**Battery quadcopter drone for spraying crops**

**Who needs it and why**
- Spraying contractors who treat wet, steep or small fields that tractors cannot enter.
- They fly it all season, carry it between fields and repair it in their own shed.

**Work per flight**
- Carries 22 L (22 kg) of spray liquid.
- One battery covers a 10-minute sortie (0.17 h) at a mean of 5.5 kW.
- Lift of at least 1.5 times the full weight, for gusts.
- At least 6.5 L/min through all nozzles together, carried down into the crop by the rotors' air. No dripping once spraying stops.
- Flies a planned track, follows the ground, detects obstacles ahead and shows the pilot the view ahead and below.

**Size and mass**
- Ready to fly, without liquid: at most 35 kg, for two people to lift.
- In flight: within 2.2 × 2.2 m, rotors included.
- In a pickup bed: within 1.4 × 1.1 × 0.85 m, packed without tools.

**Ground handling**
- Stands with a full tank on a 15° slope.
- Takes a level landing at twice its full weight.
- Battery and tank each come off without tools, in either order.

**Must fit**
- The contractors' chargers: 14-cell lithium packs, 53 V.
- Standard flat-fan spray tips (ISO 8169): 15 mm flange, 8 mm flats.

**Environment**
- Sun, dust, pesticide mist and a daily rinse with clean water.

**Repair**
- A broken blade, motor or arm is replaced with hand keys, and the rest of the machine stays in use.

**Volume**
- 1,500 machines a year.

---

## What 22 kg of liquid asks of the air

The dry mass budget with battery is 27.5 kg. Adding up pieces, wires and hoses gives nearer 30 kg, so I size the lift for 52 kg full: 128 N per rotor.

Hover at that weight takes about 7.8 kW. It falls as the tank empties, to a mean near 5.5 kW. Over 0.17 h that is 0.94 kWh. A 14-cell, 22 Ah pack holds 53 V × 22 Ah = 1.17 kWh, so a fifth remains.

Other load cases:
- **Gust:** 212 N per rotor.
- **Landing at twice the weight:** about 270 N on the worst foot.

## Fitting big rotors into a pickup bed

| Choice | Taken | Alternative | Why it loses |
|---|---|---|---|
| Rotor diameter | 864 mm | 762 mm | Ideal power rises as 1/diameter, by 13%: 1.06 of 1.17 kWh, too little reserve |
| Arm fold | Flat, about upright pins | Downward | A front rotor is 514 mm from its pin, and the arm is only 432 mm above the ground |
| Blades | Two, each on a pivot | One-piece propeller | On a packed rear arm it makes the machine 1.55 m long if set fore and aft, and still 1.43 m at 45° |
| Tank | Dropped through the frame | Hung below it | 22 L on 300 × 300 mm is 244 mm deep. That leaves 159 mm for outlet, radar and ground clearance, with the filler under the deck |

Rotors of about 0.99 m would just fill the 2.2 m square. The energy already closes at 864 mm, so I keep the arms shorter. The discs then pass 215 mm apart.

The rear arms fold inward 30° first, and the front arms then swing back 110° into the space they left. The packed machine measures about 1.20 × 0.98 × 0.73 m.

## Liquid in the middle, battery behind

The full tank's centre lies 3 mm from the rotors' centre, so trim hardly changes as it empties. Its sump passes through the frame with 3 mm clearance a side, and a sprung latch holds it. The battery slides in from behind on two frame rails, under the tank's tail, so either comes out alone.

The frame is a ribbed nylon tub, 50 mm high between two 4 mm aluminium plates, with two taller pylons for the rear legs. Metal sleeves take the bolts' clamping force.

## Arms that fold and still carry bending

Each arm root lies between the plates on an 8 mm pin. A knurled screw runs in a curved slot and locks the arm. The worst arm is a rear one: 212 N × 0.647 m = 137 N·m at its hinge. A 40 × 1.5 mm tube has a section modulus of 1,683 mm³, so it sees 81 MPa, or about 90 MPa through the screw holes. The antenna cable holes, at the top and bottom of the tube 478 mm from the rotor, see about 85 MPa and perhaps 200 MPa at their edges. 7075-T6 yields near 500 MPa; fatigue at those edges still has to be worked out. Inboard, the hinge and a shoe 110 mm behind it carry the moment to the plates as a couple of 137 / 0.110 = 1.25 kN. A front arm's knuckle is only 55 mm long and presses harder: 108 / 0.055 = 2 kN, for which the plates' stress must be calculated.

Sprung plungers catch the front arms when open and the rear arms when packed.

## Torque at each rotor

| | Needed | Available |
|---|---|---|
| Hover, 3,650 rpm | 4.6 N·m | 5.4 N·m rated |
| Full thrust, 4,700 rpm | 7.6 N·m | 9 N·m peak |

The motors drive directly. At 105 rpm/V they give 0.091 N·m/A, so hover takes 51 A of the rated 60 A. 4,700 rpm needs 45 V, which leaves 8 V of the nominal 53 V for winding losses and the pack's sag. That has to be tested, above all with a low battery. The shaft's head sits under the lower of two 6001 bearings, so thrust cannot pull the bell off.

A blade pulls outward with an estimated 6.3 kN at full speed. About 180 mm² remains in its cored neck, which gives 35 MPa before bending. I estimate a peak near 110 MPa against a strength of about 190 MPa. This needs a spin test and a fatigue test.

## Pieces at 1,500 machines a year

| Pieces | Material | Process | What it asks of the shape |
|---|---|---|---|
| Frame | PA6-GF30 | Injection moulding | Widest at the parting, 3 mm walls |
| Plates | 7075-T6 | Laser, router, reaming | Flat, open windows |
| Tank | HDPE | Rotational moulding | Large radii; neck welded on |
| Canopy, antenna clamps | ASA | Injection moulding | Even walls, draft |
| Arm tubes | 7075-T6 | Sawing, drilling | Constant section |
| Arm roots, motor clamps | 6061-T6 | Extrusion, then milling | One profile, cut to length |
| Motor bases and bells, controller boxes, leg sockets | A380 | Die casting | Draft; seats machined |
| Blades | PPS-GF40 | Injection moulding | Thick root cored out |
| Blade hubs and yokes | 7075-T6 | Laser, drilling | Flat |
| Skids | 6061-T6 | Tube bending | One 90 mm radius |
| Spray stems, tees, elbows | PA6-GF30 | Injection moulding | Straight core pulls |

Motor kits, controllers, battery, pumps, radars, camera, flow meter, latches and antennas are bought.

## Spray under the rotors

Each arm carries a bar with two nozzles, 134 mm either side of the rotor's axis, in its downwash. Two pumps give 4 L/min each at 3 bar. The eight tips pass 1 L/min each at that pressure. The anti-drip valves take about 0.5 bar, so expect 8 × √(2.5/3) = 7.3 L/min.

## Wires and hoses through folding joints

Hover draws 7.8 kW / 53 V = 147 A; the pack gives 220 A steadily. AWG2 leads feed a distribution board under the canopy, and an AWG8 pair goes to each arm. Power, data and hose run inside the tubes, with slack at the folds. The front slack loops cross between the plates, so I stagger them by 20 mm.

The positioning antennas stand on the rear arms, 551 mm apart, to give heading as well as place. The compass sits on the pump bracket, 200 mm from the battery leads.

## Building and repairing it

1. Bolt the frame between its plates with the battery leads inside, then add the skids.
2. Build each arm complete on the bench, slide it between the plates and drop in its pin.
3. Hang pumps, meter and sensors; fit the boards and plug in the harnesses.
4. Close the canopy; fit the blades, battery and tank.

Two screws free a pair of blades. For a motor, take off the propeller, shaft screw and bell, then unplug its three leads and undo four M4 screws. An arm leaves after its lock, pin, harness clip, hose and plugs. Fitted in place, its power plug and a rear arm's antenna plugs would need soldering in the shed, so spare arms come wired, with these plugs on. The largest is about 22 mm across and passes the gaps in the frame's walls, which are at least 35 mm wide. Its tube is bonded to its root, so those two are replaced together.

## Check against the brief

| Target | Verdict |
|---|---|
| 22 L | To be measured: about 22.1 L estimated, almost no spare, so the tank must grow a little before its mould is cut |
| 10 min at 5.5 kW | To be tested: 80% of the pack |
| Lift 1.5 times the weight | To be tested: 848 / 513 N = 1.65 |
| 35 kg dry | Met: about 30 kg, though over my own 27.5 kg budget |
| 2.2 m in flight | Met: 1.96 m |
| Pickup bed, no tools | Met: 1.20 × 0.98 × 0.73 m |
| 6.5 L/min into the crop, no drip | To be tested: 7.3 L/min expected; the pattern under the rotors needs a field trial; about 30 mL lies beyond each anti-drip valve, so if that drips, each tip needs its own valve |
| Track, terrain, obstacles, view | To be tested in flight |
| 15° slope | Met: half the track over the tank's centre height, 229 / 521 mm, gives nearly 24° |
| Landing at twice the weight | To be tested: 47 MPa in the skid tube, but about 42 MPa where the rear leg screws bear on nylon |
| Battery and tank without tools | Met, in either order: hand latches, and 5 mm between battery and tank tail |
| 53 V packs, standard tips | Met for 14 cells, 53 V and the tips (16.2 mm seat, 8.3 mm slot); which plug the chargers have must be asked of the buyer |
| Mist, sun, rinsing | Missed, and to be tested once mended: the distribution board has no housing of its own under an open-bottomed canopy, so it must first be potted and its plugs and terminals sealed, though a faulty one can then only be replaced; the open 6001 bearings must become sealed ones; and the polycarbonate lamp lenses and the PC-ABS battery case, control hood, camera and compass need a pesticide soak |
| Repair with hand keys | Met: a spare arm comes with its plugs on |
| 1,500 a year | Not shown: about 6 machines a working day suit the processes chosen, but moulding and assembly hours have to be worked out |

Three weak spots remain:
- Losing one motor loses the aircraft, and up to 52 kg falls. The flight software therefore holds it to 5 m above the ground and 7 m/s, and stops the other three motors within half a second, which has to be tested. Until then they can push an empty machine with 636 N, or 21 m/s²: it covers 6 m and reaches 17.6 m/s. The fall takes 1 s and 18 m more, 24 m in all on level ground. Down a 15° slope it takes 1.7 s and ends 37 m away, at 21.4 m/s along the ground. With an assumed friction of 0.5 on wet grass, the impact takes 6 m/s of that and the slide brakes at 2.2 m/s²: 15.4² / (2 × 2.2) = 54 m more, 91 m in all. An upward push ends nearer. With a friction of 0.4 it would be 147 m, so the 100 m I set isn't proven until friction is measured on wet slopes. Even then, small fields beside a road or house can't be sprayed unless tests prove a faster stop: a miss to put to the buyer. The software refuses tracks nearer than the set distance to roads, houses and the pilot, who lands it if anyone else comes closer.
- The drives have no fuses of their own and rely on the pack's, so a fault in one arm could set its leads alight. Each drive needs a slow fuse that protects its AWG8 leads, sealed but outside the board's potting so that it can be changed; a test at full thrust must show that it doesn't blow in flight.
- The front slack loops can snag if they are laid wrongly. This stays open until a guide holds each loop in its place.

The model that follows doesn't yet have the drive fuses, the sealed board and bearings, the loops' guides or the larger tank. Still to be worked out are the fuses' rating and the place of their holders, the depth of the board's potting, and sealed plugs that still pass the frame's gaps. All of these hold up its release, most of them for safety.

design.py (build123d, millimetres) builds the pieces and their assembly, and ends with product, the parts list, where each made piece names the folder of its shop programs. Its other words: bodies: what moves as one, the first standing still; joins: how the copies of a body hold; joints: a tree, each at 0 in the pose drawn; after: joints that move first; holds_by: the pair that keeps a setting, or hand, or load; stops: copies that meet at the end of a range; order: each copy with the way it comes from, and how far; show: about six seconds of the product at work; comes_out: pulls right out; carries: the load of its use; yearly: how many are made in a year; spec: the ratings, loads, sizes and flows of such a product; drives: what moves each axis; tools: tool points with their payload; balances: it walks, flies, swims or balances; harnesses: wires and cables with their ends, holds and runs, cut to length. Part 1 of 4:

FILE: design.py
"""Crop-spraying quadcopter with folding arms, a plug-in tank and eight nozzles. The nose points to -y; the aircraft's left is +x."""
from functools import cache
from math import copysign, cos, radians, sin, sqrt, tan
from typing import NamedTuple

from build123d import *


# ---- Layout. An arm's own origin is where the rotor's axis crosses the tube's, with +x outboard.
ROTOR_X, ROTOR_Y, ARM_Z = 546, 540, 432
FRONT_SWEEP, REAR_SWEEP = -33.5, 55.5  # the left arms' directions from +x
FRONT_FOLD, REAR_FOLD, REAR_PACKED = 110, 35, 30  # a rear arm is caught a little short of its skid's leg
FRONT_REACH, FRONT_OFFSET = 511, 55  # from the rotor along the arm to its hinge, and across to the pin
REAR_REACH, REAR_OFFSET = 647, 31
PHASES = {"front left": 56.5, "front right": 121, "rear right": 41, "rear left": 137.5}
SIDES = (1, -1)
DRAFT = 1

# ---- Arms and hinges
TUBE_D, TUBE_WALL, TUBE_PAST = 40, 1.5, 38
SEAT_D = 40.4  # a glue line of 0.2 round drawn tube
HINGE_H, PIN_D, PIN_PLAY, BUSH_D, BUSH_L, WASHER_T = 49.6, 8, 0.04, 10, 10, 1.6
KNUCKLE_L, KNUCKLE_W, EAR_R = 55, 48, 10
KNUCKLE_WEB = [(0, -16), (7, -6), (-5, 8), (-48, -20)]
KNUCKLE_VOID = [(-6, -21), (-6, -31), (-44, -31), (-40, -21)]
KNUCKLE_SCREWS_X, FRONT_LOCK = (-9, -22), (-20, -12)
# An index plunger in the bottom plate springs into a front arm's knuckle when that is fully open, and into a rear arm's ring when that is folded.
FRONT_CATCH, REAR_CATCH, CATCH_EAR, CATCH_RAMP, CATCH_RAMP_W = (-38, -82), (-4, -20), (-30, -89), (10, 5.4), 24
CATCH_PIN_D, CATCH_TRAVEL, CATCH_THREAD, CATCH_BOSS_D = 5, 5, 8, 18
RING_L, RING_EAR, RING_SCREW_ANGLE = 18, 9, 50
TAIL_L, TAIL_SLOT_L, TAIL_SLOT_W = 123, 85, 24  # the slot lets the harness out as the arm folds
SHOE_L, SHOE_OUT, SHOE_IN, SHOE_LOCK, SHOE_SCREW = 26, 36, 12, (-5, -28), (7, 7)
LOCK_D, LOCK_L, LOCK_COLLAR_D, LOCK_HEAD_D, LOCK_H = 8, 16, 16, 30, 18  # DIN 464 knurled screw
LOCK_SEAT_D, LOCK_SEAT_DEPTH, LOCK_SLOT_W, LOCK_EAR_W, LOCK_TURNS = 16.2, 1.8, 8.5, 25, 2  # two turns lift its collar out of its seat in the bottom plate
FRONT_PLUGS_X, REAR_PLUGS_X, PLUG_T, PLUG_BORE = (-440, -110), (-560, -110), 10, 15
ANTENNA_X, ANTENNA_L, ANTENNA_R, ANTENNA_UP, ANTENNA_DOWN, ANTENNA_SCREW_Y, COAX_HOLE_D = -478, 34, 23, 52, 48, 28, 9
ANTENNA_WALL, ANTENNA_GAP, RTK_SEAT, WHIP_SEAT = 2.5, 0.6, 31, 15
ANTENNA_FILLET, SMA_FLANGE_D = 1.2, 9  # at the ears' roots and inside the tip, where it leaves a flat for the jack's flange
SMA_D, SMA_PITCH, SMA_FLAT, SMA_NUT_T, SMA_OUT, SMA_TAIL = 6.35, 0.706, 2.7, 2, 7.5, 10  # an SMA bulkhead jack, 1/4-36, in the tip of each mast

# ---- Drive pod, heights from the tube's axis
CLAMP_L, CLAMP_R, DECK_W, DECK_Z, DECK_T = 96, 23.5, 50, 23, 7
LUG_W, LUG_Z, SLIT_W, CLAMP_SCREW_X, CLAMP_SCREW_Z = 24, -33, 2, 34, -28
CLAMP_BORE = 40.3  # it slides over the tube, and the screws draw it shut
CLAMP_SLOT_X, CLAMP_SLOT_L, CLAMP_SLOT_W = 25, 14, 3
CABLE_HOLE_X, CABLE_HOLE_D, HOSE_HOLE_D = -32, 20, 9
POD_X, POD_W, POD_TOP, POD_WALL, COVER_T = (-84, 48), 54, 46, 2.5, 3
HUMP_X, HUMP_W, HUMP_TOP, HUMP_RAMP = (-83, -55), 33, 60, 11
POD_BOLT, COVER_SCREW = 20, (-53, 21)
PHASE_HOLE_X, PHASE_HOLE_D, PHASE_SOCKET, PHASE_CIRCLE = 28, 15, (-4, 26.5, 71), 6.6
MOTOR_D, BASE_Z = 104, POD_TOP + COVER_T
BASE_D, BASE_W, BASE_T, TOWER_D, TOWER_TOP = 70, 52, 4, 36, 77.5  # air enters the motor all round this flange
BEARING_BORE, BEARING_D, BEARING_W, BEARINGS_Z = 12, 28, 8, (52, 66)  # 6001
CIRCLIP_GROOVE_D, CIRCLIP_T = 29.4, 1.2  # DIN 472
STATOR_D, STATOR_Z, STATOR_H, SPOKE_T, STATOR_TEETH, MAGNETS = 94, BASE_Z + BASE_T, 24, 4, 24, 28
RING_Z, BELL_Z, BELL_TOP, PILOT_D, PILOT_H, SHAFT_TOP, BELL_STOCK = 52, 79, 86, 16, 3, 84.5, 0.4
FAN_D, FAN_T, FAN_RIM_Z, VANES, VANE_T = 93, 2, 81.5, 12, 2.5  # the bell's top is a radial fan, which blows out through the gap above its rim
BELL_RELIEF_D, BELL_RELIEF_DEPTH = 7.5, 0.5  # under the blade screws' tips
HUB_T, HUB_L, HUB_W, HUB_D, HUB_CIRCLE = 6, 88, 24, 42, 31
YOKE_T, YOKE_HOLE_D, YOKE_SLOT_X, YOKE_SLOT, SUNK_HEAD_D = 5, 9, 15, (13, 8), 13.44
SHIM_D, SHIM_T = 30, 0.5
SPRING_D, SPRING_T, SPRING_H = 25, 0.7, 1.2  # DIN 2093 C 25, 1.6 high when free: it presses with 490 N, and a blade slips at 0.7 N m
LENS_D, LENS_H, LENS_WALL, LENS_SPIGOT, LENS_FACETS, LENS_ROWS = 43, 20, 2, 8, 16, (0, 18, 36, 54, 72)
LENS_TAB, LENS_TAB_W, LENS_RIBS_X = 14, 22, (-7.5, -2.5, 2.5, 7.5)
LAMP_BOARD_D, BOARD_T = 35.6, 1.6

# ---- Blades. A row is: radius from the shaft, leading edge, chord, pitch angle, thickness.
# A rotor lifts its 128 N share of the laden aircraft at 3650 rpm and 4.6 N m, and 212 N at 4700 rpm and 7.6 N m; the tips then twist by 0.3 degrees.
BLADE_ROWS = [(-18, 17, 34, 0, 10), (36, 17, 34, 0, 10), (54, 19, 40, 2, 8.6), (72, 21, 50, 8, 6.6), (90, 23, 63, 13, 5.7), (108, 24, 78, 16, 5.6), (126, 25, 87, 16, 5.5), (144, 25, 89, 15, 5.4),
              (252, 23, 70, 9.5, 4.1), (432, 17, 38, 5.5, 1.8)]
BLADE_STEP, BLADE_CAMBER, BLADE_CENTRE = 18, 0.04, 0.3  # each section crosses the pivot's plane at that share of its chord
AEROFOIL = [(0, 0), (0.06, 0.52), (0.15, 0.85), (0.3, 1), (0.5, 0.88), (0.75, 0.5), (1, 0)]  # share of the chord, share of the thickness
BLADE_PIVOT, BLADE_ROOT_D, BLADE_ROOT_H, BLADE_LAND, SLEEVE_D = 32, 38, 12, 0.8, 12  # the eye bears a pull of 3.8 kN in a hover and 6.3 kN at full speed
BLADE_GROOVE, BLADE_WEB, FLUTES_END, FLUTES_Y, FLUTE_W = (10.7, 14.6), 4, 56, (11.5, 4, -3.5, -11), 3.4  # eye and neck are cored to an even wall
BLADE_LEAD, BLADE_LAG = 114.5, 125.5  # a blade folds until it meets a hub screw
BLADE_STOW, FRONT_STOW, REAR_STOW = 80, 200, 170  # for transport: how far the blades fold, and where they then point from the arm's direction
SLEEVE_L = BLADE_ROOT_H + 2 * SHIM_T + SPRING_H
BLADE_Z, YOKE_Z = BELL_TOP + HUB_T + SHIM_T + BLADE_ROOT_H / 2, BELL_TOP + HUB_T + SLEEVE_L

# ---- Spray bars
BAR_Z, NOZZLE_X, BAR_D, BAR_WALL, BAR_X = -113, 134, 13, 0.8, (24, 112)
STEM_D, STEM_FLANGE_D, STEM_FLANGE_T, STEM_SKIRT, STEM_SPIGOT_D, STEM_SPIGOT_L, STEM_SCREW = 16, 42, 3, 11, 12, 12, (13, 6.5)
STEM_SLOT_W, JAW_TRAVEL = 3.4, SLIT_W / 2  # the flange bridges the clamp's slit, and its screws move in with the jaws
SOCKET_D, TEE_L, ELBOW_L = 17.5, 46, 44
VALVE_THREAD, VALVE_THREAD_L, VALVE_SEAT_Z, HOSE_THREAD = 20, 12, -25, 8
NOZZLE_SEAT_Z, NOZZLE_D, NOZZLE_CAP_D, NOZZLE_CAP_TOP, NOZZLE_WING, TIP_FLANGE_D, TIP_FLATS = -29, 19, 28, 11, 5, 15, 8  # ISO 8169 tip flange
BAYONET_Z, BAYONET_PIN_D, BAYONET_R, BAYONET_TURN, BAYONET_DETENT = 5, 4, 11.8, 90, 0.3

# ---- Frame and plates. An outline is its left half.
FRAME_H, FRAME_WALL, RIB_T, PLATE_T = 50, 3, 2, 4
PLATE_EDGE_BREAK = 0.3  # round both faces, where hands and cables meet the plates
FRAME_Z, FRAME_TOP = ARM_Z - FRAME_H / 2, ARM_Z + FRAME_H / 2
CATCH_DEPTH = CATCH_TRAVEL - (FRAME_H - HINGE_H) / 2
BELLY_Z, DECK_TOP = FRAME_Z - PLATE_T, FRAME_TOP + PLATE_T
BAY_X, BAY_Y, BAY_FLARE = 108, (87, 184), 6  # the battery slides in from behind, between two rails with flared ends
FRAME_PLAN = [(0, -420), (40, -416), (66, -364), (100, -358), (110, -324), (70, -290), (46, -245), (46, -198), (157, -198), (155, -118), (132, -118), (88, -87), (145, -3), (139, 12), (139, 36), (150, 40), (150, 66),
              (121, 76), (121, 156), (BAY_X + BAY_FLARE + 12, BAY_Y[1]), (BAY_X + BAY_FLARE, BAY_Y[1]), (BAY_X, 160), (BAY_X, BAY_Y[0]), (0, BAY_Y[0])]
TANK_OPENING = [(0, -101.5), (46, -101.5), (113.5, -4.5), (113.5, 57), (0, 57)]  # 3 mm clear of the rotomoulded sump
NOSE_WINDOW = [(0, -394), (38, -394), (48, -372), (48, -358), (0, -358)]
BELLY_WINDOW = [(0, -222), (32, -222), (32, -158), (0, -158)]
FRAME_GATES = [[(96, -326), (125, -326), (51, -210), (51, -191), (38, -191), (38, -250), (62, -298)], [(113, -113), (123, -99), (103, -74), (93, -67), (78, -89)]]  # at the floor: where harnesses leave for the arms
SHUT_OFF = 3.5  # the lean of a face on which a mould's halves shut, and of the walls' ends beside it
FRAME_FILLET, FLOOR_FILLET, ROOT_FILLET = FRAME_WALL / 2, 1.2, 0.8  # in upright corners, round the floor, and at the roots of low ribs and bosses
SPRUE_Y, SPRUE_RELIEF_D = -114, 8  # the stub of the frame's sprue stands free in a hole of the bottom plate
FRAME_RIBS = [((122, -158), (154, -158), 44), ((122, -196), (122, -113), 44), ((110, 92), (119, 85), 44), ((110, 112), (119, 112), 44), ((110, 148), (119, 148), 44),
              ((0, -328), (98, -328), 7), ((0, -290), (66, -290), 7), ((0, -250), (44, -250), 7), ((36, -170), (122, -170), 7), ((0, -125), (122, -125), 7), ((90, -196), (90, -94), 7),
              ((82, -56), (99, -68), 12), ((101, -29), (118, -41), 12), ((116, 24), (137, 24), 12), ((80, 59.5), (80, 85), 12)]  # from, to, height
FRAME_BOLTS = [(32, -403), (90, -341), (60, -184), (142, -183), (141, -133), (136, -1), (143, 53)]
FRAME_SLEEVE_D, FRAME_POST_D = 8, 13  # the bolts clamp the plates on metal sleeves, not on the nylon
PYLON_X, PYLON_SPAN, PYLON_TOP, PYLON_WALL, PYLON_WEB = 119, (-54, -20), 500, 4, 5.5  # the span is measured from the rear leg's end
PLATE_PLAN = [(0, -418), (38, -414), (64, -362), (98, -356), (108, -324), (108, -280), (138, -233), (153, -233), (161, -224), (161, -204), (157, -198), (155, -118), (152, -94), (120, -70), (148, -24), (173, 8), (174, 30), (155, 62), (115, 62), (115, -5), (47, -103), (0, -103)]
DECK_WINDOWS = [[(0, -394), (38, -394), (58, -356), (58, -338), (0, -338)], [(0, -318), (58, -318), (40, -262), (0, -262)], [(0, -232), (48, -232), (48, -176), (112, -172), (112, -132), (78, -114), (0, -118)]]
BELLY_WINDOWS = [NOSE_WINDOW, DECK_WINDOWS[1], BELLY_WINDOW]
TONGUE_W, TONGUE_Y = 44, -438  # the canopy's nose slides on it
FRONT_CLIP, REAR_CLIP = (34, -348, 90), (58, -142, 50)  # x, y, direction of the harness
SLACK_STAGGER = 20  # the front arms' slack loops cross between the plates, the right one over the left
LEAD_CLIPS = [(8, -140, -50), (-22, -138, -60)]  # for the battery's leads
CLIP_D, CLIP_W, CLIP_T, CLIP_REACH, BELLY_CLIP_D, SMALL_CLIP_D, BELLY_CLIPS_Y = 16, 10, 1.5, 15, 13, 10, (-244, -336)
TANK_PADS = [(124, -152), (126, 38)]
CANOPY_SCREW_Y, CANOPY_SCREW_Z, ANGLE_LEG, ANGLE_T, ANGLE_L = -214, 475, 20, 5, 14  # the angle's screw ends inside the top plate, under which the knuckle slides

# ---- Canopy. A facet is three corners of its left half.
CANOPY_WALL, CANOPY_EDGE, CANOPY_BACK, CANOPY_RIM_Z, BEAK_Y = 2.4, 5, -160, 405, -452.8
CANOPY_SIDE = ((122, -390, 482), (148, -182, 526), (149, -182, 470))
CHEEK_FACETS = [
    ((62, -438, 499), (114, -394, 489), (84, -221, 555)),
    ((114, -394, 489), (84, -221, 555), (139, -182, 538)),
    ((114, -394, 489), (139, -182, 538), (148, -182, 526)),
    CANOPY_SIDE,
    ((123, -390, 470), (133, -321, 455), (113, -374, 405)),
    ((62, -438, 499), (121, -392, 489), (113, -374, 405)),
    ((0, -438, 499), (62, -438, 499), (0, -426, 405)),
    ((0, -438, 499), (62, -438, 499), (0, -221, 562)),
]
CROWN_ROWS = [(-465, 49, 492, 494), (-389, 55, 532, 539), (-313, 61, 558, 568), (-237, 66, 574, 585), (CANOPY_BACK, 71, 583, 594)]  # y, half width, z at the edge, z in the middle
CROWN_FLANK, CROWN_STEP = 25, 24  # degrees from upright, and how far the flank runs down
BEAK_FACETS = [((0, -454, 501), (22, -453, 501), (0, -441, 405)), ((22, -453, 501), (51, -448, 501), (22, -440, 405)), ((51, -448, 501), (62, -432, 499), (44, -436, 405))]
INTAKE_FACETS = [  # the hollow in each cheek
    ((54, -440, 487), (72, -394, 480), (50, -427, 414)),
    ((72, -394, 480), (101, -390, 479), (98, -374, 414)),
    ((102, -390, 479), (105, -440, 479), (99, -374, 414)),
    ((56, -440, 494), (101, -408, 484), (76, -394, 484)),
    ((56, -440, 410), (100, -440, 410), (76, -380, 415)),
]
INTAKE_STEP = [((50, -440, 487), (68, -394, 480), (46, -427, 414)), ((50, -440, 458), (90, -440, 440), (50, -380, 462))]  # above this ledge the hollow is wider
CHANNEL_FACETS = [((83, -318, 526), (91, -224, 551), (63, -318, 523)), ((83, -318, 526), (83, -348, 524.5), (63, -318, 523))]  # the sunken channel beside the crown, and its ramp
CANOPY_FILLET, CANOPY_CORNERS = CANOPY_WALL / 2, [(11, -451, 501), (35, -448, 501), (44, -436, 420), (58, -413, 454)]  # the middles of inside corners: behind the beak's brow and flank, and the hollow's ledge
CHANNEL_CORNERS = [(76, -260, 540)]  # the middle of the corner between channel and crown, which is rounded likewise
CANOPY_ARCH = [(-352, 385), (-330, 420), (-327, 450), (-314, 464), (-140, 468), (-140, 385)]
CANOPY_REAR = [(0, -224), (88, -222), (145, -177), (170, -177), (170, -140), (0, -140)]

# ---- Tank
TANK_WALL, TANK_EDGE, TANK_SEAT_Z, TANK_DECK_Z = 3, 12, 466, 634
NECK_Y, NECK_D, NECK_TOP, NECK_PITCH, NECK_THREAD_L, FILLER_D, NECK_HOLE_D = 104, 100, 722, 3, 14, 88, 95
SCREEN_SEAT_D, SCREEN_SEAT_DEPTH, CAP_SEAL_T = 92, 2.5, 2.5  # the screen lies below the rim that the cap's seal is squeezed on
TANK_PLAN = [(0, -221), (86, -219), (143, -172), (148, -52), (151, -45), (148, 104), (107, 212), (52, 275), (0, 281)]
TANK_SIDE = [(-225, 530), (-180, TANK_SEAT_Z), (54, TANK_SEAT_Z), (54, 526), (74, 545), (285, 545), (285, 640), (205, 671), (135, 671), (66, TANK_DECK_Z), (-126, TANK_DECK_Z), (-225, 578)]
TANK_FACETS = [((94, -128, 635), (145, -58, 616), (145, -165, 540)), ((92, -100, 635), (146, -100, 617), (92, 100, 684)), ((76, 205, 674), (106, 205, 648), (112, 120, 674))]
SUMP_X = 110.5
SUMP_PLAN = [(0, -98.5), (44.5, -98.5), (SUMP_X, -3.5), (SUMP_X, 54), (0, 54)]
LATCH_X, LATCH_Y, LATCH_SCREW, LATCH_BOLT_W, LATCH_BOLT_Z, LATCH_THROW = (116, 144), 22, (124, 14), 14, (386, 397), 10  # a slam latch under the left rail shoots into a pocket in the sump
LATCH_POCKET, LATCH_PLAY = (12, 30, 24), 1.5  # depth, width, height
SUMP_Z = 262
SUMP_FLOOR = [((0, -60, SUMP_Z), (30, -60, SUMP_Z), (0, 0, SUMP_Z)), ((50, -60, SUMP_Z), (SUMP_X, -60, 278), (50, 0, SUMP_Z))]
PLINTH_PLAN, PLINTH_TOP, PLINTH_LEAN = [(0, 14), (50, 22), (84, 100), (70, 170), (0, 196)], 679, 20
HANDLE_PATH, HANDLE_W, HANDLE_H, HANDLE_KNEE, HANDLE_WEB = [(-196, 572), (-104, 684), (22, 684), (62, 640)], 32, 26, 30, [(-170, 600), (-130, 630)]
SHOULDER_FACETS = [((66, -126, TANK_DECK_Z), (64, -225, 578), (78, -121, 625)), ((78, -121, 625), (76, -220, 569), (110, -121, 624))]  # the step down to each shoulder; its ledge is level where a groove would lock in the mould
SUMP_SEAM_Y, SUMP_SEAM_Z, SUMP_SEAM_R, SUMP_SEAM_DEPTH = 9, (298, 376), 6, 2
OUTLET_Y, SENSOR_Y, PORT_D = -56, -6, 26
CAP_D, CAP_H, CAP_WALL, CAP_TOP, CAP_FACETS, VENT_D = 124, 32, 3, 727, 24, 12
CAP_LAND, CAP_RELIEF = 1, 4  # the seal's seat and the thread's relief

# ---- Battery
BATTERY_W, BATTERY_Y, BATTERY_Z = 236, (58, 174), (250, 540)
SOCKET_Y, SOCKET_W, SOCKET_SCREW_X, SOCKET_SEAT_Z, SOCKET_TOP = 72, 64, 42, 422, 484
CONTACT_X, CONTACT_Z, CONTACT_L, BATTERY_LEADS_Z = 16, (461, 480), 16, (436, 447)
BUTTON_Y, BUTTON_Z, BUTTON_TRAVEL, PACK_BOLT_Z = (96, 136), (504, 520), 5, (485, 498)

# ---- Skids: the corners of the left one's centre line
SKID_D, SKID_WALL, SKID_BEND, TRACK, SKID_Z = 28, 1.5, 90, 458, 27
SKID_PATH = [(118, -272, 384), (TRACK / 2, -490, SKID_Z), (TRACK / 2, 476, SKID_Z), (141, 132, 472)]
FOOT_Y, FOOT_L, FOOT_BORE = (-291, 265), 58, 27.2
FOOT_POCKET, FOOT_TURN = (5, 12, 2.5), 50  # a recess in the middle rib, turned outward from the top
LEG_SOCKET_D, LEG_BORE, LEG_SOCKET_L, LEG_BOLT_X, LEG_BOLT_GRIP = 34, 28.2, 40, 28, 33
FLANGE_SPAN, FLANGE_W, FLANGE_T, FLANGE_SCREWS, FLANGE_SCREW_B = (-64, 22), 38, 6, (-28, -56), 12
FLANGE_WASHER_T = 0.8  # captive on each flange screw, whose tip it keeps below the face that the knuckle slides on
TONGUE_T, TONGUE_PLAN, TONGUE_SCREWS = 8, [(-54, 26), (-54, -62), (0, -62), (16, -20), (8, 16)], [(-37, 4), (-37, -46)]
TONGUE_POCKET = [(-50, -4), (-50, -38), (-29, -38), (-28, -58), (-3, -58), (4, -39), (-22, -4)]

# ---- Under the frame
SHEET_T, SHEET_R = 2.5, 2.5
WALL_Y, WALL_W, WALL_STEP_Z, WALL_FLANGE, WALL_SCREWS_X = -118, 228, 296, 24, (100, 44)
SHELF_Z, SHELF_W, SHELF_Y = 244, 120, -226
PUMP_X, PUMP_OUT, PUMP_Z, PUMP_SCREW_X, PUMP_SCREWS_Z = 76, 30, 250, 31, (308, 356)
METER_Y, METER_SCREW, METER_OUTLETS_X, METER_TOP = -210, (20, 56), (7, 21), 298
RADAR_Y, RADAR_SCREW = -190, (52, 10)
COMPASS = (45, -215, SHELF_Z + SHEET_T)  # 200 mm from the battery's leads
COUPLING_SCREW_X, COUPLING_SCREW_Z, LEAD_HOLE_D = 16, 268, 12
CAMERA_Y, CAMERA_Z, CAMERA_W, CAMERA_TILT, CAMERA_STRAP, CAMERA_SCREW_X = -408, 366, 44, 15, 22, 11

# ---- Under the canopy
PDB_Y, PDB_W, PDB_L, PDB_T, PDB_HOLE, STANDOFF_H = -295, 164, 114, 2, (74, 49), 8
PDB_Z = DECK_TOP + STANDOFF_H
DRIVE_SOCKET, SIGNAL_SOCKET = (44, 49), (60, 49)
TERMINAL, TERMINAL_W, TERMINAL_H, TERMINAL_PIN_D, LUG_T = (14, 45), 13, 10, 1.5, 2.5
TERMINAL_PINS = [(2.54 * a, 2.54 * b) for a in range(-2, 3) for b in range(-2, 3)]
DAMPER, DAMPER_H = (46, 18), 8
TRAY_W, TRAY_L, TRAY_T = 104, 72, 3
TRAY_Z = PDB_Z + PDB_T + DAMPER_H
HOOD_W, HOOD_L, HOOD_H, HOOD_WALL, HOOD_FLANGE_W, HOOD_SCREW, GASKET_T = 68, 66, 17, 2, 86, (38, 30), 1
HOOD_FILLET = HOOD_WALL / 2
FC_W, FC_L, FC_HOLE, FC_STANDOFF_H = 60, 58, (26, 25), 5
FC_SMA, FC_PLUG = [(x, 23) for x in (-16.5, -5.5, 5.5, 16.5)], (22, -10)
STATIC_PORT, STATIC_PORT_D = (-14, -20), 3  # the barometer breathes through it, under a membrane
NOSE_RADAR_Y, NOSE_RADAR_SCREW_X = -404, 14

BASE = (Align.CENTER, Align.CENTER, Align.MIN)
HANGING = (Align.CENTER, Align.CENTER, Align.MAX)
UP, DOWN = (0, 0, 1), (0, 0, -1)


# ---- Places


class Arm(NamedTuple):
    name: str
    side: int
    rear: bool

    @property
    def at(self):
        sweep = REAR_SWEEP if self.rear else FRONT_SWEEP
        return Location((self.side * ROTOR_X, ROTOR_Y if self.rear else -ROTOR_Y, ARM_Z), 90 - self.side * (90 - sweep))

    @property
    def flip(self):
        """The right arms' hinge pieces are the left ones turned over."""
        return Rot(0 if self.side > 0 else 180, 0, 0)

    @property
    def hinge(self):
        reach, across = (REAR_REACH, REAR_OFFSET) if self.rear else (FRONT_REACH, FRONT_OFFSET)
        return self.at * Pos(-reach, self.side * across, 0)

    @property
    def fold(self):
        return REAR_FOLD if self.rear else FRONT_FOLD

    @property
    def shoe(self):
        return self.at * Pos(SHOE_X, 0, 0) * self.flip

    @property
    def lock(self):
        return (self.shoe * Pos(*SHOE_LOCK) if self.rear else self.hinge * self.flip * Pos(*FRONT_LOCK)).position

    @property
    def catch(self):
        """Its plunger's seat under the bottom plate, with z toward the knob."""
        hole = self.hinge * self.flip * (Rot(0, 0, REAR_PACKED) * Pos(*REAR_CATCH) if self.rear else Pos(*FRONT_CATCH))
        return Pos(hole.position.X, hole.position.Y, BELLY_Z) * Rot(180, 0, 0)

    def lock_path(self, share):
        """Where the lock stands in plan, after that share of the fold."""
        hinge = self.hinge.position
        return tuple(hinge + (self.lock - hinge).rotate(Axis.Z, self.side * self.fold * share))[:2]

    @property
    def spin(self):
        """1 anticlockwise from above, -1 clockwise."""
        return self.side if self.rear else -self.side

    @property
    def rotor(self):
        return Location(self.at.position, PHASES[self.name])

    @property
    def stowed(self):
        """How far the rotor turns until its folded blades lie along the arm."""
        return round(self.spin * (self.at.orientation.Z + self.side * (REAR_STOW if self.rear else FRONT_STOW) - PHASES[self.name]) - 90) % 360

    @property
    def pivots(self):
        return [self.rotor * Rot(0, 0, turn) * Pos(BLADE_PIVOT, 0, 0) for turn in (0, 180)]

    @property
    def bar(self):
        return Pos(self.at.position) * Pos(0, 0, BAR_Z)

    @property
    def nozzles(self):
        return [self.bar * Rot(0, 0, turn) * Pos(NOZZLE_X, 0, 0) for turn in (0, 180)]

    @property
    def clip(self):
        """Its x runs along the harness toward the arm, on the right from it; the screw lies at -y."""
        x, y, way = REAR_CLIP if self.rear else FRONT_CLIP
        return Location((self.side * x, y, ARM_Z), self.side * way)


def polar(radius, angle):
    return radius * cos(radians(angle)), radius * sin(radians(angle))


def four(x, y):
    return [(a * x, b * y) for a in SIDES for b in SIDES]


def paired(points):
    return [(side * x, y) for x, y in points for side in SIDES]


def leg_place(side, rear):
    """At a skid's end: x level and outward under the leg, y up."""
    end, corner = (SKID_PATH[3], SKID_PATH[2]) if rear else SKID_PATH[:2]
    out = Vector(side * (corner[0] - end[0]), corner[1] - end[1])
    return Plane((side * end[0], *end[1:]), x_dir=out, z_dir=out.cross(Vector(UP))).location


def leg_slope(rear):
    """How far the leg points down from level."""
    end, corner = (SKID_PATH[3], SKID_PATH[2]) if rear else SKID_PATH[:2]
    return (Vector(corner) - Vector(end)).get_angle(Vector(UP)) - 90


def leg_socket_place(side, rear):
    return leg_place(side, rear) * Rot(0, 0, -leg_slope(rear))


def leg_bolt_place(side, rear):
    """With z outboard."""
    return leg_socket_place(side, rear) * Rot(0 if (side > 0) == rear else 180, 0, 0)


def facet_plane(corners, inside, inset=0):
    """The plane through three corners, facing away from a point inside and moved toward it by inset."""
    a, b, c = map(Vector, corners)
    normal = (b - a).cross(c - a).normalized()
    if normal.dot(Vector(inside) - a) > 0:
        normal = -normal
    return Plane(a - normal * inset, z_dir=normal)


def canopy_screw_place(side):
    """On the canopy's outside, with z outward."""
    wall = facet_plane([(side * x, y, z) for x, y, z in CANOPY_SIDE], (0, -300, 470))
    return Plane(wall.intersect(Axis((0, CANOPY_SCREW_Y, CANOPY_SCREW_Z), (1, 0, 0))), z_dir=wall.z_dir)


def angle_place(side):
    """The heel of the angle that a canopy screw goes into, with y inward."""
    seat = canopy_screw_place(side)
    out = Vector(seat.z_dir.X, seat.z_dir.Y).normalized()
    heel = seat.origin - out * (CANOPY_WALL + 0.1)
    return Plane((heel.X, heel.Y, DECK_TOP), x_dir=Vector(UP).cross(out)).location


ARMS = [Arm("front left", 1, False), Arm("front right", -1, False), Arm("rear right", -1, True), Arm("rear left", 1, True)]
FRONT_ARMS, REAR_ARMS = ARMS[:2], ARMS[2:]
FRONT_TUBE_END, REAR_TUBE_END = -FRONT_REACH - KNUCKLE_L, -REAR_REACH - TAIL_L
SHOE_X = REAR_TUBE_END + SHOE_L / 2
LOCK_SEATS = [arm.lock_path(share) for arm in ARMS for share in (0, 1)]
LEAD_CLIPS_AT = [Location((x, y, BATTERY_LEADS_Z[0]), way) for x, y, way in LEAD_CLIPS]
FRAME_CLIPS = [(arm.clip, CLIP_D) for arm in ARMS] + [(place, SMALL_CLIP_D) for place in LEAD_CLIPS_AT]  # place, bore
BELLY_CLIPS = [(Location((0, y, BELLY_Z - d / 2 - CLIP_T), 90) * Rot(180, 0, 0), d) for y, d in zip(BELLY_CLIPS_Y, (SMALL_CLIP_D, BELLY_CLIP_D))]


# ---- Drilled holes, in their pieces' coordinates

PITCHES = {3: 0.5, 4: 0.7, 5: 0.8, 6: 1, 8: 1.25, VALVE_THREAD: 1.5}


class Drilling(NamedTuple):
    at: tuple
    along: tuple
    d: float
    depth: float
    kind: str = "drilled"  # or tapped, reamed
    blind: bool = False

    @property
    def pilot(self):
        """The hole that is drilled for the tap or the reamer."""
        less, deeper = (PITCHES[self.d], 2 * PITCHES[self.d]) if self.kind == "tapped" else (0.2, 0.5) if self.kind == "reamed" else (0, 0)
        return Drilling(self.at, self.along, round(self.d - less, 2), self.depth + deeper)

    @property
    def seat(self):
        """Where the head of a screw in this hole bears."""
        return Plane(self.at, z_dir=-Vector(self.along)).location

    def placed(self, place):
        at = (place * Pos(self.at)).position
        return self._replace(at=tuple(at), along=tuple((place * Pos(Vector(self.at) + Vector(self.along))).position - at))


def bores(holes):
    pilots = [h.pilot for h in holes if h.blind]
    return ([Solid.make_cylinder(h.d / 2, h.depth + 3, Plane(h.at, z_dir=h.along).offset(-3)) for h in (*holes, *pilots)]
            + [Solid.make_cone(h.d / 2, 0.1, 0.3 * h.d, Plane(h.at, z_dir=h.along).offset(h.depth)) for h in pilots])


BUSH_HOLE = Drilling((0, 0, HINGE_H / 2), DOWN, BUSH_D, HINGE_H + 4, "reamed")
KNUCKLE_SCREWS = [Drilling((x, -FRONT_OFFSET - KNUCKLE_W / 2, 0), (0, 1, 0), 4, 8, "tapped") for x in KNUCKLE_SCREWS_X]
KNUCKLE_HOLES = [BUSH_HOLE, Drilling((*FRONT_LOCK, HINGE_H / 2), DOWN, LOCK_D, HINGE_H + 4, "tapped"), Drilling((*FRONT_CATCH, HINGE_H / 2), DOWN, CATCH_PIN_D + 0.1, HINGE_H + 4), *KNUCKLE_SCREWS]
RING_SCREWS = [Drilling((0, -HINGE_H / 2, 0), (0, 1, 0), 4, 9, "tapped").placed(Pos(0, -REAR_OFFSET, 0) * Rot(s * RING_SCREW_ANGLE, 0, 0)) for s in SIDES]
RING_HOLES = [BUSH_HOLE, *[Drilling((*REAR_CATCH, s * HINGE_H / 2), (0, 0, -s), CATCH_PIN_D + 0.1, 12) for s in SIDES], *RING_SCREWS]
SHOE_SCREWS = [Drilling((SHOE_SCREW[0], -SHOE_OUT, s * SHOE_SCREW[1]), (0, 1, 0), 3, 23, "tapped") for s in SIDES]
SHOE_HOLES = [Drilling((*SHOE_LOCK, HINGE_H / 2), DOWN, LOCK_D, HINGE_H + 4, "tapped"), *SHOE_SCREWS]
KEY_SCREWS = [Drilling((0, s * CLAMP_R, 0), (0, -s, 0), 4, 6, "tapped") for s in SIDES]  # their tips stand in the tube's wall and set the rotor upright
TUBE_HOLES = [*[Drilling((x, 0, TUBE_D / 2), DOWN, d, TUBE_D + 8) for x, d in ((CABLE_HOLE_X, CABLE_HOLE_D), (0, HOSE_HOLE_D))], *[Drilling((0, s * TUBE_D / 2, 0), (0, -s, 0), 4.1, 5) for s in SIDES]]
FRONT_TUBE_HOLES = [*TUBE_HOLES, *[Drilling((x - FRONT_REACH, -TUBE_D / 2, 0), (0, 1, 0), 4.2, 5) for x in KNUCKLE_SCREWS_X]]
REAR_TUBE_HOLES = [
    *TUBE_HOLES,
    Drilling((ANTENNA_X, 0, TUBE_D / 2), DOWN, COAX_HOLE_D, TUBE_D + 4),
    *[Drilling((-REAR_REACH, -TUBE_D / 2, 0), (0, 1, 0), 4.2, 5).placed(Rot(s * RING_SCREW_ANGLE, 0, 0)) for s in SIDES],
    *[Drilling((SHOE_X + SHOE_SCREW[0], -TUBE_D / 2, s * SHOE_SCREW[1]), (0, 1, 0), 3.2, 7) for s in SIDES],
]
CLAMP_SCREWS = [Drilling((s * CLAMP_SCREW_X, -LUG_W / 2, CLAMP_SCREW_Z), (0, 1, 0), 4.5, LUG_W / 2 + 0.5) for s in SIDES]
CLAMP_HOLES = [
    *CLAMP_SCREWS, *KEY_SCREWS,
    *[Drilling((s * CLAMP_SCREW_X, LUG_W / 2, CLAMP_SCREW_Z), (0, -1, 0), 4, LUG_W / 2 + 1, "tapped") for s in SIDES],
    *[Drilling((x, y, DECK_Z), DOWN, 4, DECK_T + 1.5, "tapped", True) for x, y in four(POD_BOLT, POD_BOLT)],
    *[Drilling((x, y, LUG_Z), UP, 3, 18, "tapped") for x, y in four(*STEM_SCREW)],
    Drilling((CABLE_HOLE_X, 0, DECK_Z), DOWN, CABLE_HOLE_D, 16),
    Drilling((0, 0, DECK_Z), DOWN, HOSE_HOLE_D, 10),
    Drilling((0, 0, LUG_Z), UP, STEM_SPIGOT_D + 2 * JAW_TRAVEL + 0.5, 20),
]
SHAFT_HOLE = Drilling((0, 0, SHAFT_TOP), DOWN, 6, 14, "tapped", True)
STEM_HOLES = [Drilling((x, y, LUG_Z - STEM_FLANGE_T), UP, STEM_SLOT_W, STEM_FLANGE_T) for x, y in four(*STEM_SCREW)]
STEM_THREAD = Drilling((0, 0, LUG_Z + STEM_SPIGOT_L), DOWN, HOSE_THREAD, STEM_SPIGOT_L + 5, "tapped")
VALVE_HOLE = Drilling((0, 0, VALVE_SEAT_Z), UP, VALVE_THREAD, VALVE_THREAD_L + 2.5, "tapped", True)
HOUSING_HOLES = [Drilling((COVER_SCREW[0], s * COVER_SCREW[1], POD_TOP), DOWN, 3, 8, "tapped", True) for s in SIDES]
BASE_HOLES = [Drilling((x, y, STATOR_Z), DOWN, 4.5, BASE_T + 3) for x, y in four(POD_BOLT, POD_BOLT)]
HUB_SCREWS = [polar(HUB_CIRCLE / 2, angle) for angle in (60, 120, 240, 300)]
BELL_HOLES = [Drilling((x, y, BELL_TOP), DOWN, 3, 9, "tapped") for x, y in HUB_SCREWS]
HUB_HOLES = [*[Drilling((s * BLADE_PIVOT, 0, HUB_T), DOWN, 6, HUB_T + 3, "tapped") for s in SIDES], *[Drilling((x, y, HUB_T), DOWN, 3.4, HUB_T + 2) for x, y in HUB_SCREWS], Drilling((0, 0, HUB_T), DOWN, PILOT_D, HUB_T + 6, "reamed")]
LEG_SEAT = Drilling((LEG_SOCKET_L, 0, 0), (-1, 0, 0), LEG_BORE, LEG_SOCKET_L)
LEG_BOLT = Drilling((LEG_BOLT_X, 0, LEG_BOLT_GRIP / 2), DOWN, 5.3, LEG_SOCKET_D + 4)
FLANGE_Y = BELLY_Z - SKID_PATH[0][2]
FLANGE_HOLES = [Drilling((a - FLANGE_Y / tan(radians(leg_slope(False))), FLANGE_Y - FLANGE_T, s * FLANGE_SCREW_B), (0, 1, 0), 4.5, FLANGE_T + 3).placed(Rot(0, 0, leg_slope(False))) for a in FLANGE_SCREWS for s in SIDES]
TONGUE_HOLES = [Drilling((a, b, TONGUE_T / 2), DOWN, 6, TONGUE_T + 3, "tapped").placed(Rot(0, 0, leg_slope(True))) for a, b in TONGUE_SCREWS]
PYLON_HOLES = [Drilling((a, b, -s * (TONGUE_T / 2 + PYLON_WALL)), (0, 0, s), 6.6, PYLON_WALL + 3).placed(leg_place(s, True)) for s in SIDES for a, b in TONGUE_SCREWS]
PYLON_PORTS = [Drilling((*TONGUE_SCREWS[1], -s * 28), (0, 0, s), 12, 9).placed(leg_place(s, True)) for s in SIDES]  # the lower screws go in through them
ANGLE_HOLES = [Drilling((0, 14, ANGLE_T), DOWN, 4.5, ANGLE_T + 2), Drilling((0, 0, -CANOPY_WALL - 0.1), DOWN, 4, ANGLE_T + 2, "tapped").placed(angle_place(1).inverse() * canopy_screw_place(1).location)]
TRAY_HOLES = [Drilling((x, y, TRAY_T), DOWN, 3, TRAY_T + 2, "tapped") for x, y in (*four(*DAMPER), *four(*HOOD_SCREW), *four(*FC_HOLE))]
WALL_SCREWS = paired([(x, WALL_Y - WALL_FLANGE + 7) for x in WALL_SCREWS_X])
PUMP_SCREWS = paired([(PUMP_X + s * PUMP_SCREW_X, z) for s in SIDES for z in PUMP_SCREWS_Z])
METER_SCREWS = paired([(METER_SCREW[0], METER_Y + METER_SCREW[1])])
RADAR_SCREWS = [(x, RADAR_Y + y) for x, y in four(*RADAR_SCREW)]
COUPLING_SCREWS = paired([(COUPLING_SCREW_X, COUPLING_SCREW_Z)])
LATCH_SCREWS = [(LATCH_SCREW[0], LATCH_Y + s * LATCH_SCREW[1]) for s in SIDES]
BELLY_SCREWS = WALL_SCREWS + LATCH_SCREWS + paired([(CAMERA_SCREW_X, CAMERA_Y)]) + [(-CLIP_REACH, y) for y in BELLY_CLIPS_Y]  # their tips end in holes of the frame's floor


def plate_holes(top):
    """What is drilled after cutting: the hinge pins' holes and the threads."""
    if top:
        threads = [(3, x, PDB_Y + y) for x, y in four(*PDB_HOLE)] + [(4, s * NOSE_RADAR_SCREW_X, NOSE_RADAR_Y) for s in SIDES] + [(4, *ANGLE_HOLES[0].placed(angle_place(s)).at[:2]) for s in SIDES]
    else:
        threads = [(4, x, y) for x, y in BELLY_SCREWS] + [(4, *h.placed(leg_socket_place(s, False)).at[:2]) for s in SIDES for h in FLANGE_HOLES]
        threads += [(CATCH_THREAD, arm.catch.position.X, arm.catch.position.Y) for arm in ARMS]
    pins = [Drilling((arm.hinge.position.X, arm.hinge.position.Y, PLATE_T), DOWN, PIN_D, PLATE_T + 4, "reamed") for arm in ARMS]
    return pins + [Drilling((x, y, PLATE_T), DOWN, d, PLATE_T + 3, "tapped") for d, x, y in threads]


def skid_holes(side):
    return [LEG_BOLT._replace(at=(LEG_BOLT_X, 0, SKID_D / 2)).placed(leg_socket_place(side, rear)) for rear in (False, True)]


# ---- Sketches and tool bodies


def both_sides(half):
    """A closed outline from its left half, which starts and ends on the centre line."""
    whole = [*half, *[(-x, y) for x, y in half[-2:0:-1]]]
    return [p for p, after in zip(whole, [*whole[1:], whole[0]]) if p[0] or p[1] != after[1]]


def box_corners(x0, x1, y0, y1):
    return [(x0, y0), (x1, y0), (x1, y1), (x0, y1)]


def outline(points, inset=0, radius=0):
    """A polygon, moved inward and with its corners rounded."""
    corners = [Vector(p) for p in points]
    if sum(a.cross(b).Z for a, b in zip(corners, [*corners[1:], corners[0]])) < 0:
        corners.reverse()
    normals = [Vector(UP).cross(b - a).normalized() for a, b in zip(corners, [*corners[1:], corners[0]])]
    face = Face(Wire.make_polygon([p + (m + n) * (inset / (1 + m.dot(n))) for p, m, n in zip(corners, [normals[-1], *normals], normals)]))
    return face.fillet_2d(radius, face.vertices()) if radius else face


def drafted(points, z0, z1, inset=0, radius=0, draft=DRAFT, on=Plane.XY):
    """The two sections of a prism that narrows from z0 toward z1."""
    return [on.offset(z) * outline(points, inset + abs(z - z0) * tan(radians(draft)), radius) for z in (z0, z1)]


def post(x, y, z0, z1, d, draft=DRAFT):
    """A boss or core pin, d across at its tip z1 and thicker toward z0."""
    return Solid.make_cone(d / 2 + abs(z1 - z0) * tan(radians(draft)), d / 2, abs(z1 - z0), Plane((x, y, z0), z_dir=(0, 0, z1 - z0)))


def half_section(points):
    """(radius, z) points, to be revolved about z."""
    return Plane.XZ * outline(points)


def facet_planes(facets, inside, inset=0):
    """The planes of facets on the left and their mirror images."""
    left = [facet_plane(f, inside, inset) for f in facets]
    return left + [facet_plane([(-x, y, z) for x, y, z in f], inside, inset) for f, p in zip(facets, left) if abs(p.z_dir.X) > 1e-6]


def gate_flat(at, out):
    """The two drafted faces of a small flat across a casting's parting, where its gate is trimmed off."""
    return [Plane(at, z_dir=Vector(out) + (0, 0, side * tan(radians(DRAFT)))) for side in SIDES]


def creases(body):
    """The edges where faces meet at an angle."""
    normals = {}
    for face in body.faces():
        for edge in face.edges():
            normals.setdefault(edge, []).append(face.normal_at(edge @ 0.5))
    return [edge for edge, pair in normals.items() if pair[0].get_angle(pair[-1]) > 1]


def lock_track(arm, width):
    with BuildSketch(mode=Mode.PRIVATE) as track:
        SlotArc(Edge.make_three_point_arc(*map(arm.lock_path, (0, 0.5, 1))), width)
    return track.sketch


# ---- Canopy


@cache
def canopy_body(wall=0):
    """The canopy as a solid, or with wall its room: faceted cheeks, a crown that ends in the beak, and a hollow beside it."""
    inside = (0, -300, 470)
    with BuildPart(mode=Mode.PRIVATE) as cheeks:
        with Locations((0, -300, 490)):
            Box(400, 340, 200)
        for plane in facet_planes(CHEEK_FACETS, inside, CANOPY_EDGE):
            split(bisect_by=plane, keep=Keep.BOTTOM)
    with BuildPart(mode=Mode.PRIVATE) as crown:
        for y, half, edge, middle in CROWN_ROWS:
            foot = half + CROWN_STEP * tan(radians(CROWN_FLANK))
            with BuildSketch(Plane.XZ.offset(-y)) as row:
                with BuildLine():
                    ThreePointArc((half, edge), (0, middle), (-half, edge))
                    Polyline((-half, edge), (-foot, edge - CROWN_STEP), (-foot, 380), (foot, 380), (foot, edge - CROWN_STEP), (half, edge))
                make_face()
                if wall:
                    offset(amount=-wall, kind=Kind.INTERSECTION)
                fillet(row.vertices().sort_by(Axis.Y)[-2:], CANOPY_EDGE - wall)
        loft()
        for plane in facet_planes(BEAK_FACETS, inside, wall):
            split(bisect_by=plane, keep=Keep.BOTTOM)
        if not wall:
            split(bisect_by=Plane.XZ.offset(-BEAK_Y), keep=Keep.BOTTOM)
    with BuildPart(mode=Mode.PRIVATE) as channel:
        add(block(40, 120, -400, -120, 500, 620))
        for corners in CHANNEL_FACETS:
            split(bisect_by=facet_plane(corners, (80, -300, 600), -wall), keep=Keep.BOTTOM)
    hollows = []
    for facets in (INTAKE_FACETS, INTAKE_STEP + INTAKE_FACETS[1:4]):
        with BuildPart(mode=Mode.PRIVATE) as intake:
            with Locations((80, -420, 450)):
                Box(100, 120, 120)
            for corners in facets:
                split(bisect_by=facet_plane(corners, (85, -420, 470), 2), keep=Keep.BOTTOM)
        hollows.append(intake.part.solid().offset_3d([], 2 + wall))
    with BuildPart(mode=Mode.PRIVATE) as body:
        add(cheeks.part.solid().offset_3d([], CANOPY_EDGE - wall))
        if wall:
            add([hollows[0], hollows[0].mirror(Plane.YZ)], mode=Mode.SUBTRACT)
            fillet(creases(body.part), CANOPY_FILLET)
        add([channel.part, channel.part.mirror(Plane.YZ)], mode=Mode.SUBTRACT)
        add(crown.part)
        for hollow in hollows:
            add([hollow, hollow.mirror(Plane.YZ)], mode=Mode.SUBTRACT)
        fillet([min(body.edges(), key=lambda edge: (edge @ 0.5 - (side * x, y, z)).length) for x, y, z in (CANOPY_CORNERS if wall else CHANNEL_CORNERS) for side in SIDES], CANOPY_FILLET)
        if not wall:
            split(bisect_by=Plane((0, -400, CANOPY_RIM_Z), z_dir=(0, tan(radians(DRAFT)), 1)), keep=Keep.TOP)
            split(bisect_by=Plane.XZ.offset(10 - CANOPY_BACK), keep=Keep.TOP)
    return body.part


def canopy_holes():
    return [Drilling(tuple(seat.origin), tuple(-seat.z_dir), 4.5, 6) for seat in map(canopy_screw_place, SIDES)]


def make_canopy(drilled=True):
    """It leaves its mould toward the nose."""
    with BuildPart(mode=Mode.PRIVATE) as room:
        add(canopy_body(CANOPY_WALL))
        for z in (FRAME_TOP - 1.9, DECK_TOP + 0.1):  # ribs under and over the top plate's tongue
            loft(drafted(box_corners(-20, 20, z, z + 1.8), 12 - TONGUE_Y, -10 - TONGUE_Y, draft=0.6, on=Plane.XZ), mode=Mode.SUBTRACT)
            fillet(room.edges(Select.NEW), ROOT_FILLET)
    with BuildPart() as canopy:
        add(canopy_body())
        add(room.part, mode=Mode.SUBTRACT)
        extrude(Plane.YZ * outline(CANOPY_ARCH, radius=10), 200, both=True, mode=Mode.SUBTRACT)
        extrude(outline(both_sides(CANOPY_REAR)), CAP_TOP, mode=Mode.SUBTRACT)
        if drilled:
            add(bores(canopy_holes()), mode=Mode.SUBTRACT)
    return canopy.part


def make_canopy_angle():
    with BuildPart() as angle:
        extrude(Plane.YZ * outline([(0, 0), (ANGLE_LEG, 0), (ANGLE_LEG, ANGLE_T), (ANGLE_T, ANGLE_T), (ANGLE_T, ANGLE_LEG), (0, ANGLE_LEG)]), ANGLE_L / 2, both=True)
        add(bores(ANGLE_HOLES), mode=Mode.SUBTRACT)
    return angle.part

# ---- Tank


@cache
def tank_core():
    """The tank's faceted body, less its edge radius all round."""
    with BuildPart(mode=Mode.PRIVATE) as sump:
        extrude(Plane.XY.offset(SUMP_Z) * outline(both_sides(SUMP_PLAN), TANK_EDGE), TANK_SEAT_Z - SUMP_Z + 2 * TANK_EDGE)
        for plane in facet_planes(SUMP_FLOOR, (0, 0, ARM_Z), TANK_EDGE):
            split(bisect_by=plane, keep=Keep.BOTTOM)
    with BuildPart(mode=Mode.PRIVATE) as shoulder:
        add(block(30, 160, -240, -80, 530, 650))
        for corners in SHOULDER_FACETS:
            split(bisect_by=facet_plane(corners, (120, -200, 640), -TANK_EDGE), keep=Keep.BOTTOM)
    with BuildPart(mode=Mode.PRIVATE) as core:
        extrude(Plane.YZ * outline(TANK_SIDE, TANK_EDGE), 160, both=True)
        extrude(outline(both_sides(TANK_PLAN), TANK_EDGE), NECK_TOP, mode=Mode.INTERSECT)
        for plane in facet_planes(TANK_FACETS, (0, 0, 540), TANK_EDGE):
            split(bisect_by=plane, keep=Keep.BOTTOM)
        add([shoulder.part, shoulder.part.mirror(Plane.YZ)], mode=Mode.SUBTRACT)
        add(sump.part)
        loft(drafted(both_sides(PLINTH_PLAN), TANK_DECK_Z - TANK_EDGE - 10, PLINTH_TOP - TANK_EDGE, TANK_EDGE - 4, draft=PLINTH_LEAN), ruled=True)
    return core.part.solid()


def handle_web(wall):
    with BuildPart(mode=Mode.PRIVATE) as web:
        with BuildSketch(Plane.YZ):
            SlotCenterPoint((Vector(HANDLE_WEB[0]) + Vector(HANDLE_WEB[1])) / 2, HANDLE_WEB[1], 20 - 2 * wall)
        extrude(amount=(HANDLE_W - 3) / 2 - wall, both=True)
        fillet(web.edges().filter_by(Axis.X, reverse=True), 8 - wall)
    return web.part


@cache
def tank_body(wall=0):
    """The tank's outside, or with wall its room."""
    with BuildPart(mode=Mode.PRIVATE) as body:
        add(tank_core().offset_3d([], TANK_EDGE - wall))
        add(handle_web(wall))
        with BuildLine(Plane.YZ) as grip:
            FilletPolyline(*HANDLE_PATH, radius=HANDLE_KNEE)
        with BuildSketch(Plane(grip.line @ 0, x_dir=(1, 0, 0), z_dir=grip.line % 0)):
            RectangleRounded(HANDLE_W - 2 * wall, HANDLE_H - 2 * wall, 10 - wall)
        sweep(path=grip.line)
        if wall:
            fillet(creases(body.part), wall)
        depth, width, height = LATCH_POCKET
        ledge = LATCH_BOLT_Z[0] - LATCH_PLAY
        with BuildPart(mode=Mode.SUBTRACT) as pocket:
            loft(drafted(box_corners(LATCH_Y - width / 2, LATCH_Y + width / 2, ledge, ledge + height), SUMP_X + 1, SUMP_X - depth - wall, -wall, 5 + wall, 2, Plane.YZ), ruled=True)
            fillet(pocket.edges().group_by(Axis.X)[0], 3 + wall)
        with BuildPart(mode=Mode.SUBTRACT) as seam:
            r, (low, high) = SUMP_SEAM_R + wall, SUMP_SEAM_Z
            add(rod((SUMP_X + SUMP_SEAM_R - SUMP_SEAM_DEPTH, SUMP_SEAM_Y, low - r), UP, 2 * r, high - low + 2 * r))
            fillet(seam.edges().filter_by(GeomType.CIRCLE), r - 1)
    return body.part


TANK_HOLES = [*[Drilling((0, y, SUMP_Z), UP, PORT_D, 14) for y in (OUTLET_Y, SENSOR_Y)], Drilling((0, NECK_Y, PLINTH_TOP), DOWN, NECK_HOLE_D, 6)]
NECK_H = NECK_TOP - PLINTH_TOP
NECK_PROFILE = [(NECK_D / 2 - 2, 0), (NECK_D / 2, -2), (NECK_D / 2, 6 - NECK_H), (NECK_D / 2 + 4, 2 - NECK_H), (NECK_D / 2 + 4, -NECK_H), (NECK_HOLE_D / 2 - 0.1, -NECK_H), (NECK_HOLE_D / 2 - 0.1, -NECK_H - TANK_WALL)]
FILLER_PROFILE = [(SCREEN_SEAT_D / 2, 0), (SCREEN_SEAT_D / 2, -SCREEN_SEAT_DEPTH), (FILLER_D / 2, -SCREEN_SEAT_DEPTH), (FILLER_D / 2, -NECK_H - TANK_WALL)]


def make_tank():
    with BuildPart() as tank:
        add(tank_body())
        add(tank_body(TANK_WALL), mode=Mode.SUBTRACT)
        add(bores(TANK_HOLES), mode=Mode.SUBTRACT)
    return tank.part


def make_filler_neck():
    with BuildPart() as neck:
        revolve(half_section([*NECK_PROFILE, *FILLER_PROFILE[::-1]]), Axis.Z)
    return neck.part


def make_tank_cap(threaded=True):
    """Its top lies on z = 0. The inner skirt carries the thread."""
    r, n, w = CAP_D / 2, NECK_D / 2, CAP_WALL
    skirt = NECK_TOP - CAP_TOP - NECK_THREAD_L
    with BuildPart() as cap:
        revolve(half_section([(VENT_D / 2, 0), (r - 8, 0), (r - 4.5, -2.5), (r - 4, -7), (r - 0.6, -10), (r, -CAP_H), (r - 2.4, -CAP_H), (r - 3.1, -11.2), (r - 6.2, -8.2), (r - 6.8, -w), (n + 2.2, -w),
                              (n + 2, skirt), (n - 1.45, skirt), (n - 1.6, -w), (VENT_D / 2, -w)]), Axis.Z)
        with BuildSketch(Plane.XY.offset(-CAP_H)):
            RegularPolygon(r - 0.05, CAP_FACETS)
        extrude(amount=CAP_H, taper=1.5, mode=Mode.INTERSECT)
        if threaded:
            with Locations((0, 0, -w - CAP_LAND)):
                Cylinder(n, CAP_H, align=HANGING, mode=Mode.SUBTRACT)
    return cap.part


def make_ring(bore, outside, thickness):
    """Flat seals, washers, spacers and bushes."""
    with BuildPart() as ring:
        with BuildSketch():
            Circle(outside / 2)
            Circle(bore / 2, mode=Mode.SUBTRACT)
        extrude(amount=thickness)
    return ring.part


def make_cap_seal():
    return make_ring(FILLER_D - 2, NECK_D - NECK_PITCH + 0.4, CAP_SEAL_T)


# ---- Frame


def tall(shape):
    return shape.bounding_box().size.Z > FRAME_H / 2


def pylon_section(x, inset=0, wall=0):
    """In plan, outward from x: the pylon that a rear leg is screwed to, or with wall the channel in it."""
    a, b = [(leg_place(1, True) * Pos(along, 0, -TONGUE_T / 2 - wall)).position for along in (PYLON_SPAN[0] + inset, PYLON_SPAN[1] - inset)]
    return [(x, a.Y), (a.X, a.Y), (b.X, b.Y), (x, b.Y)]


@cache
def frame_body():
    """The frame as a solid slab with the tank's opening; it is widest at its top, where the mould parts."""
    with BuildPart(mode=Mode.PRIVATE) as body:
        loft(drafted(both_sides(FRAME_PLAN), FRAME_TOP, FRAME_Z, radius=3, draft=0.6), ruled=True)
        foot, waist, head = [Plane.XY.offset(z) * outline(pylon_section(PYLON_X + inset, inset)) for z, inset in ((FRAME_Z, 0.5), (FRAME_TOP, 0), (PYLON_TOP, 0.5))]
        root = loft([foot, waist], ruled=True, mode=Mode.PRIVATE)
        add([root, root.mirror(Plane.YZ)])
        fillet([*filter(tall, body.edges(Select.NEW))], FRAME_FILLET)
        mirror(loft([waist, head], ruled=True), Plane.YZ)
        loft(drafted(both_sides(TANK_OPENING), FRAME_TOP, FRAME_Z, radius=4, draft=-0.6), ruled=True, mode=Mode.SUBTRACT)
    return body.part


def frame_gates():
    """The gaps in the walls, which widen upward."""
    return [Solid.make_loft([face.outer_wire() for face in drafted([(side * x, y) for x, y in gate], FRAME_Z + FRAME_WALL, FRAME_TOP, draft=-SHUT_OFF)], ruled=True) for side in SIDES for gate in FRAME_GATES]
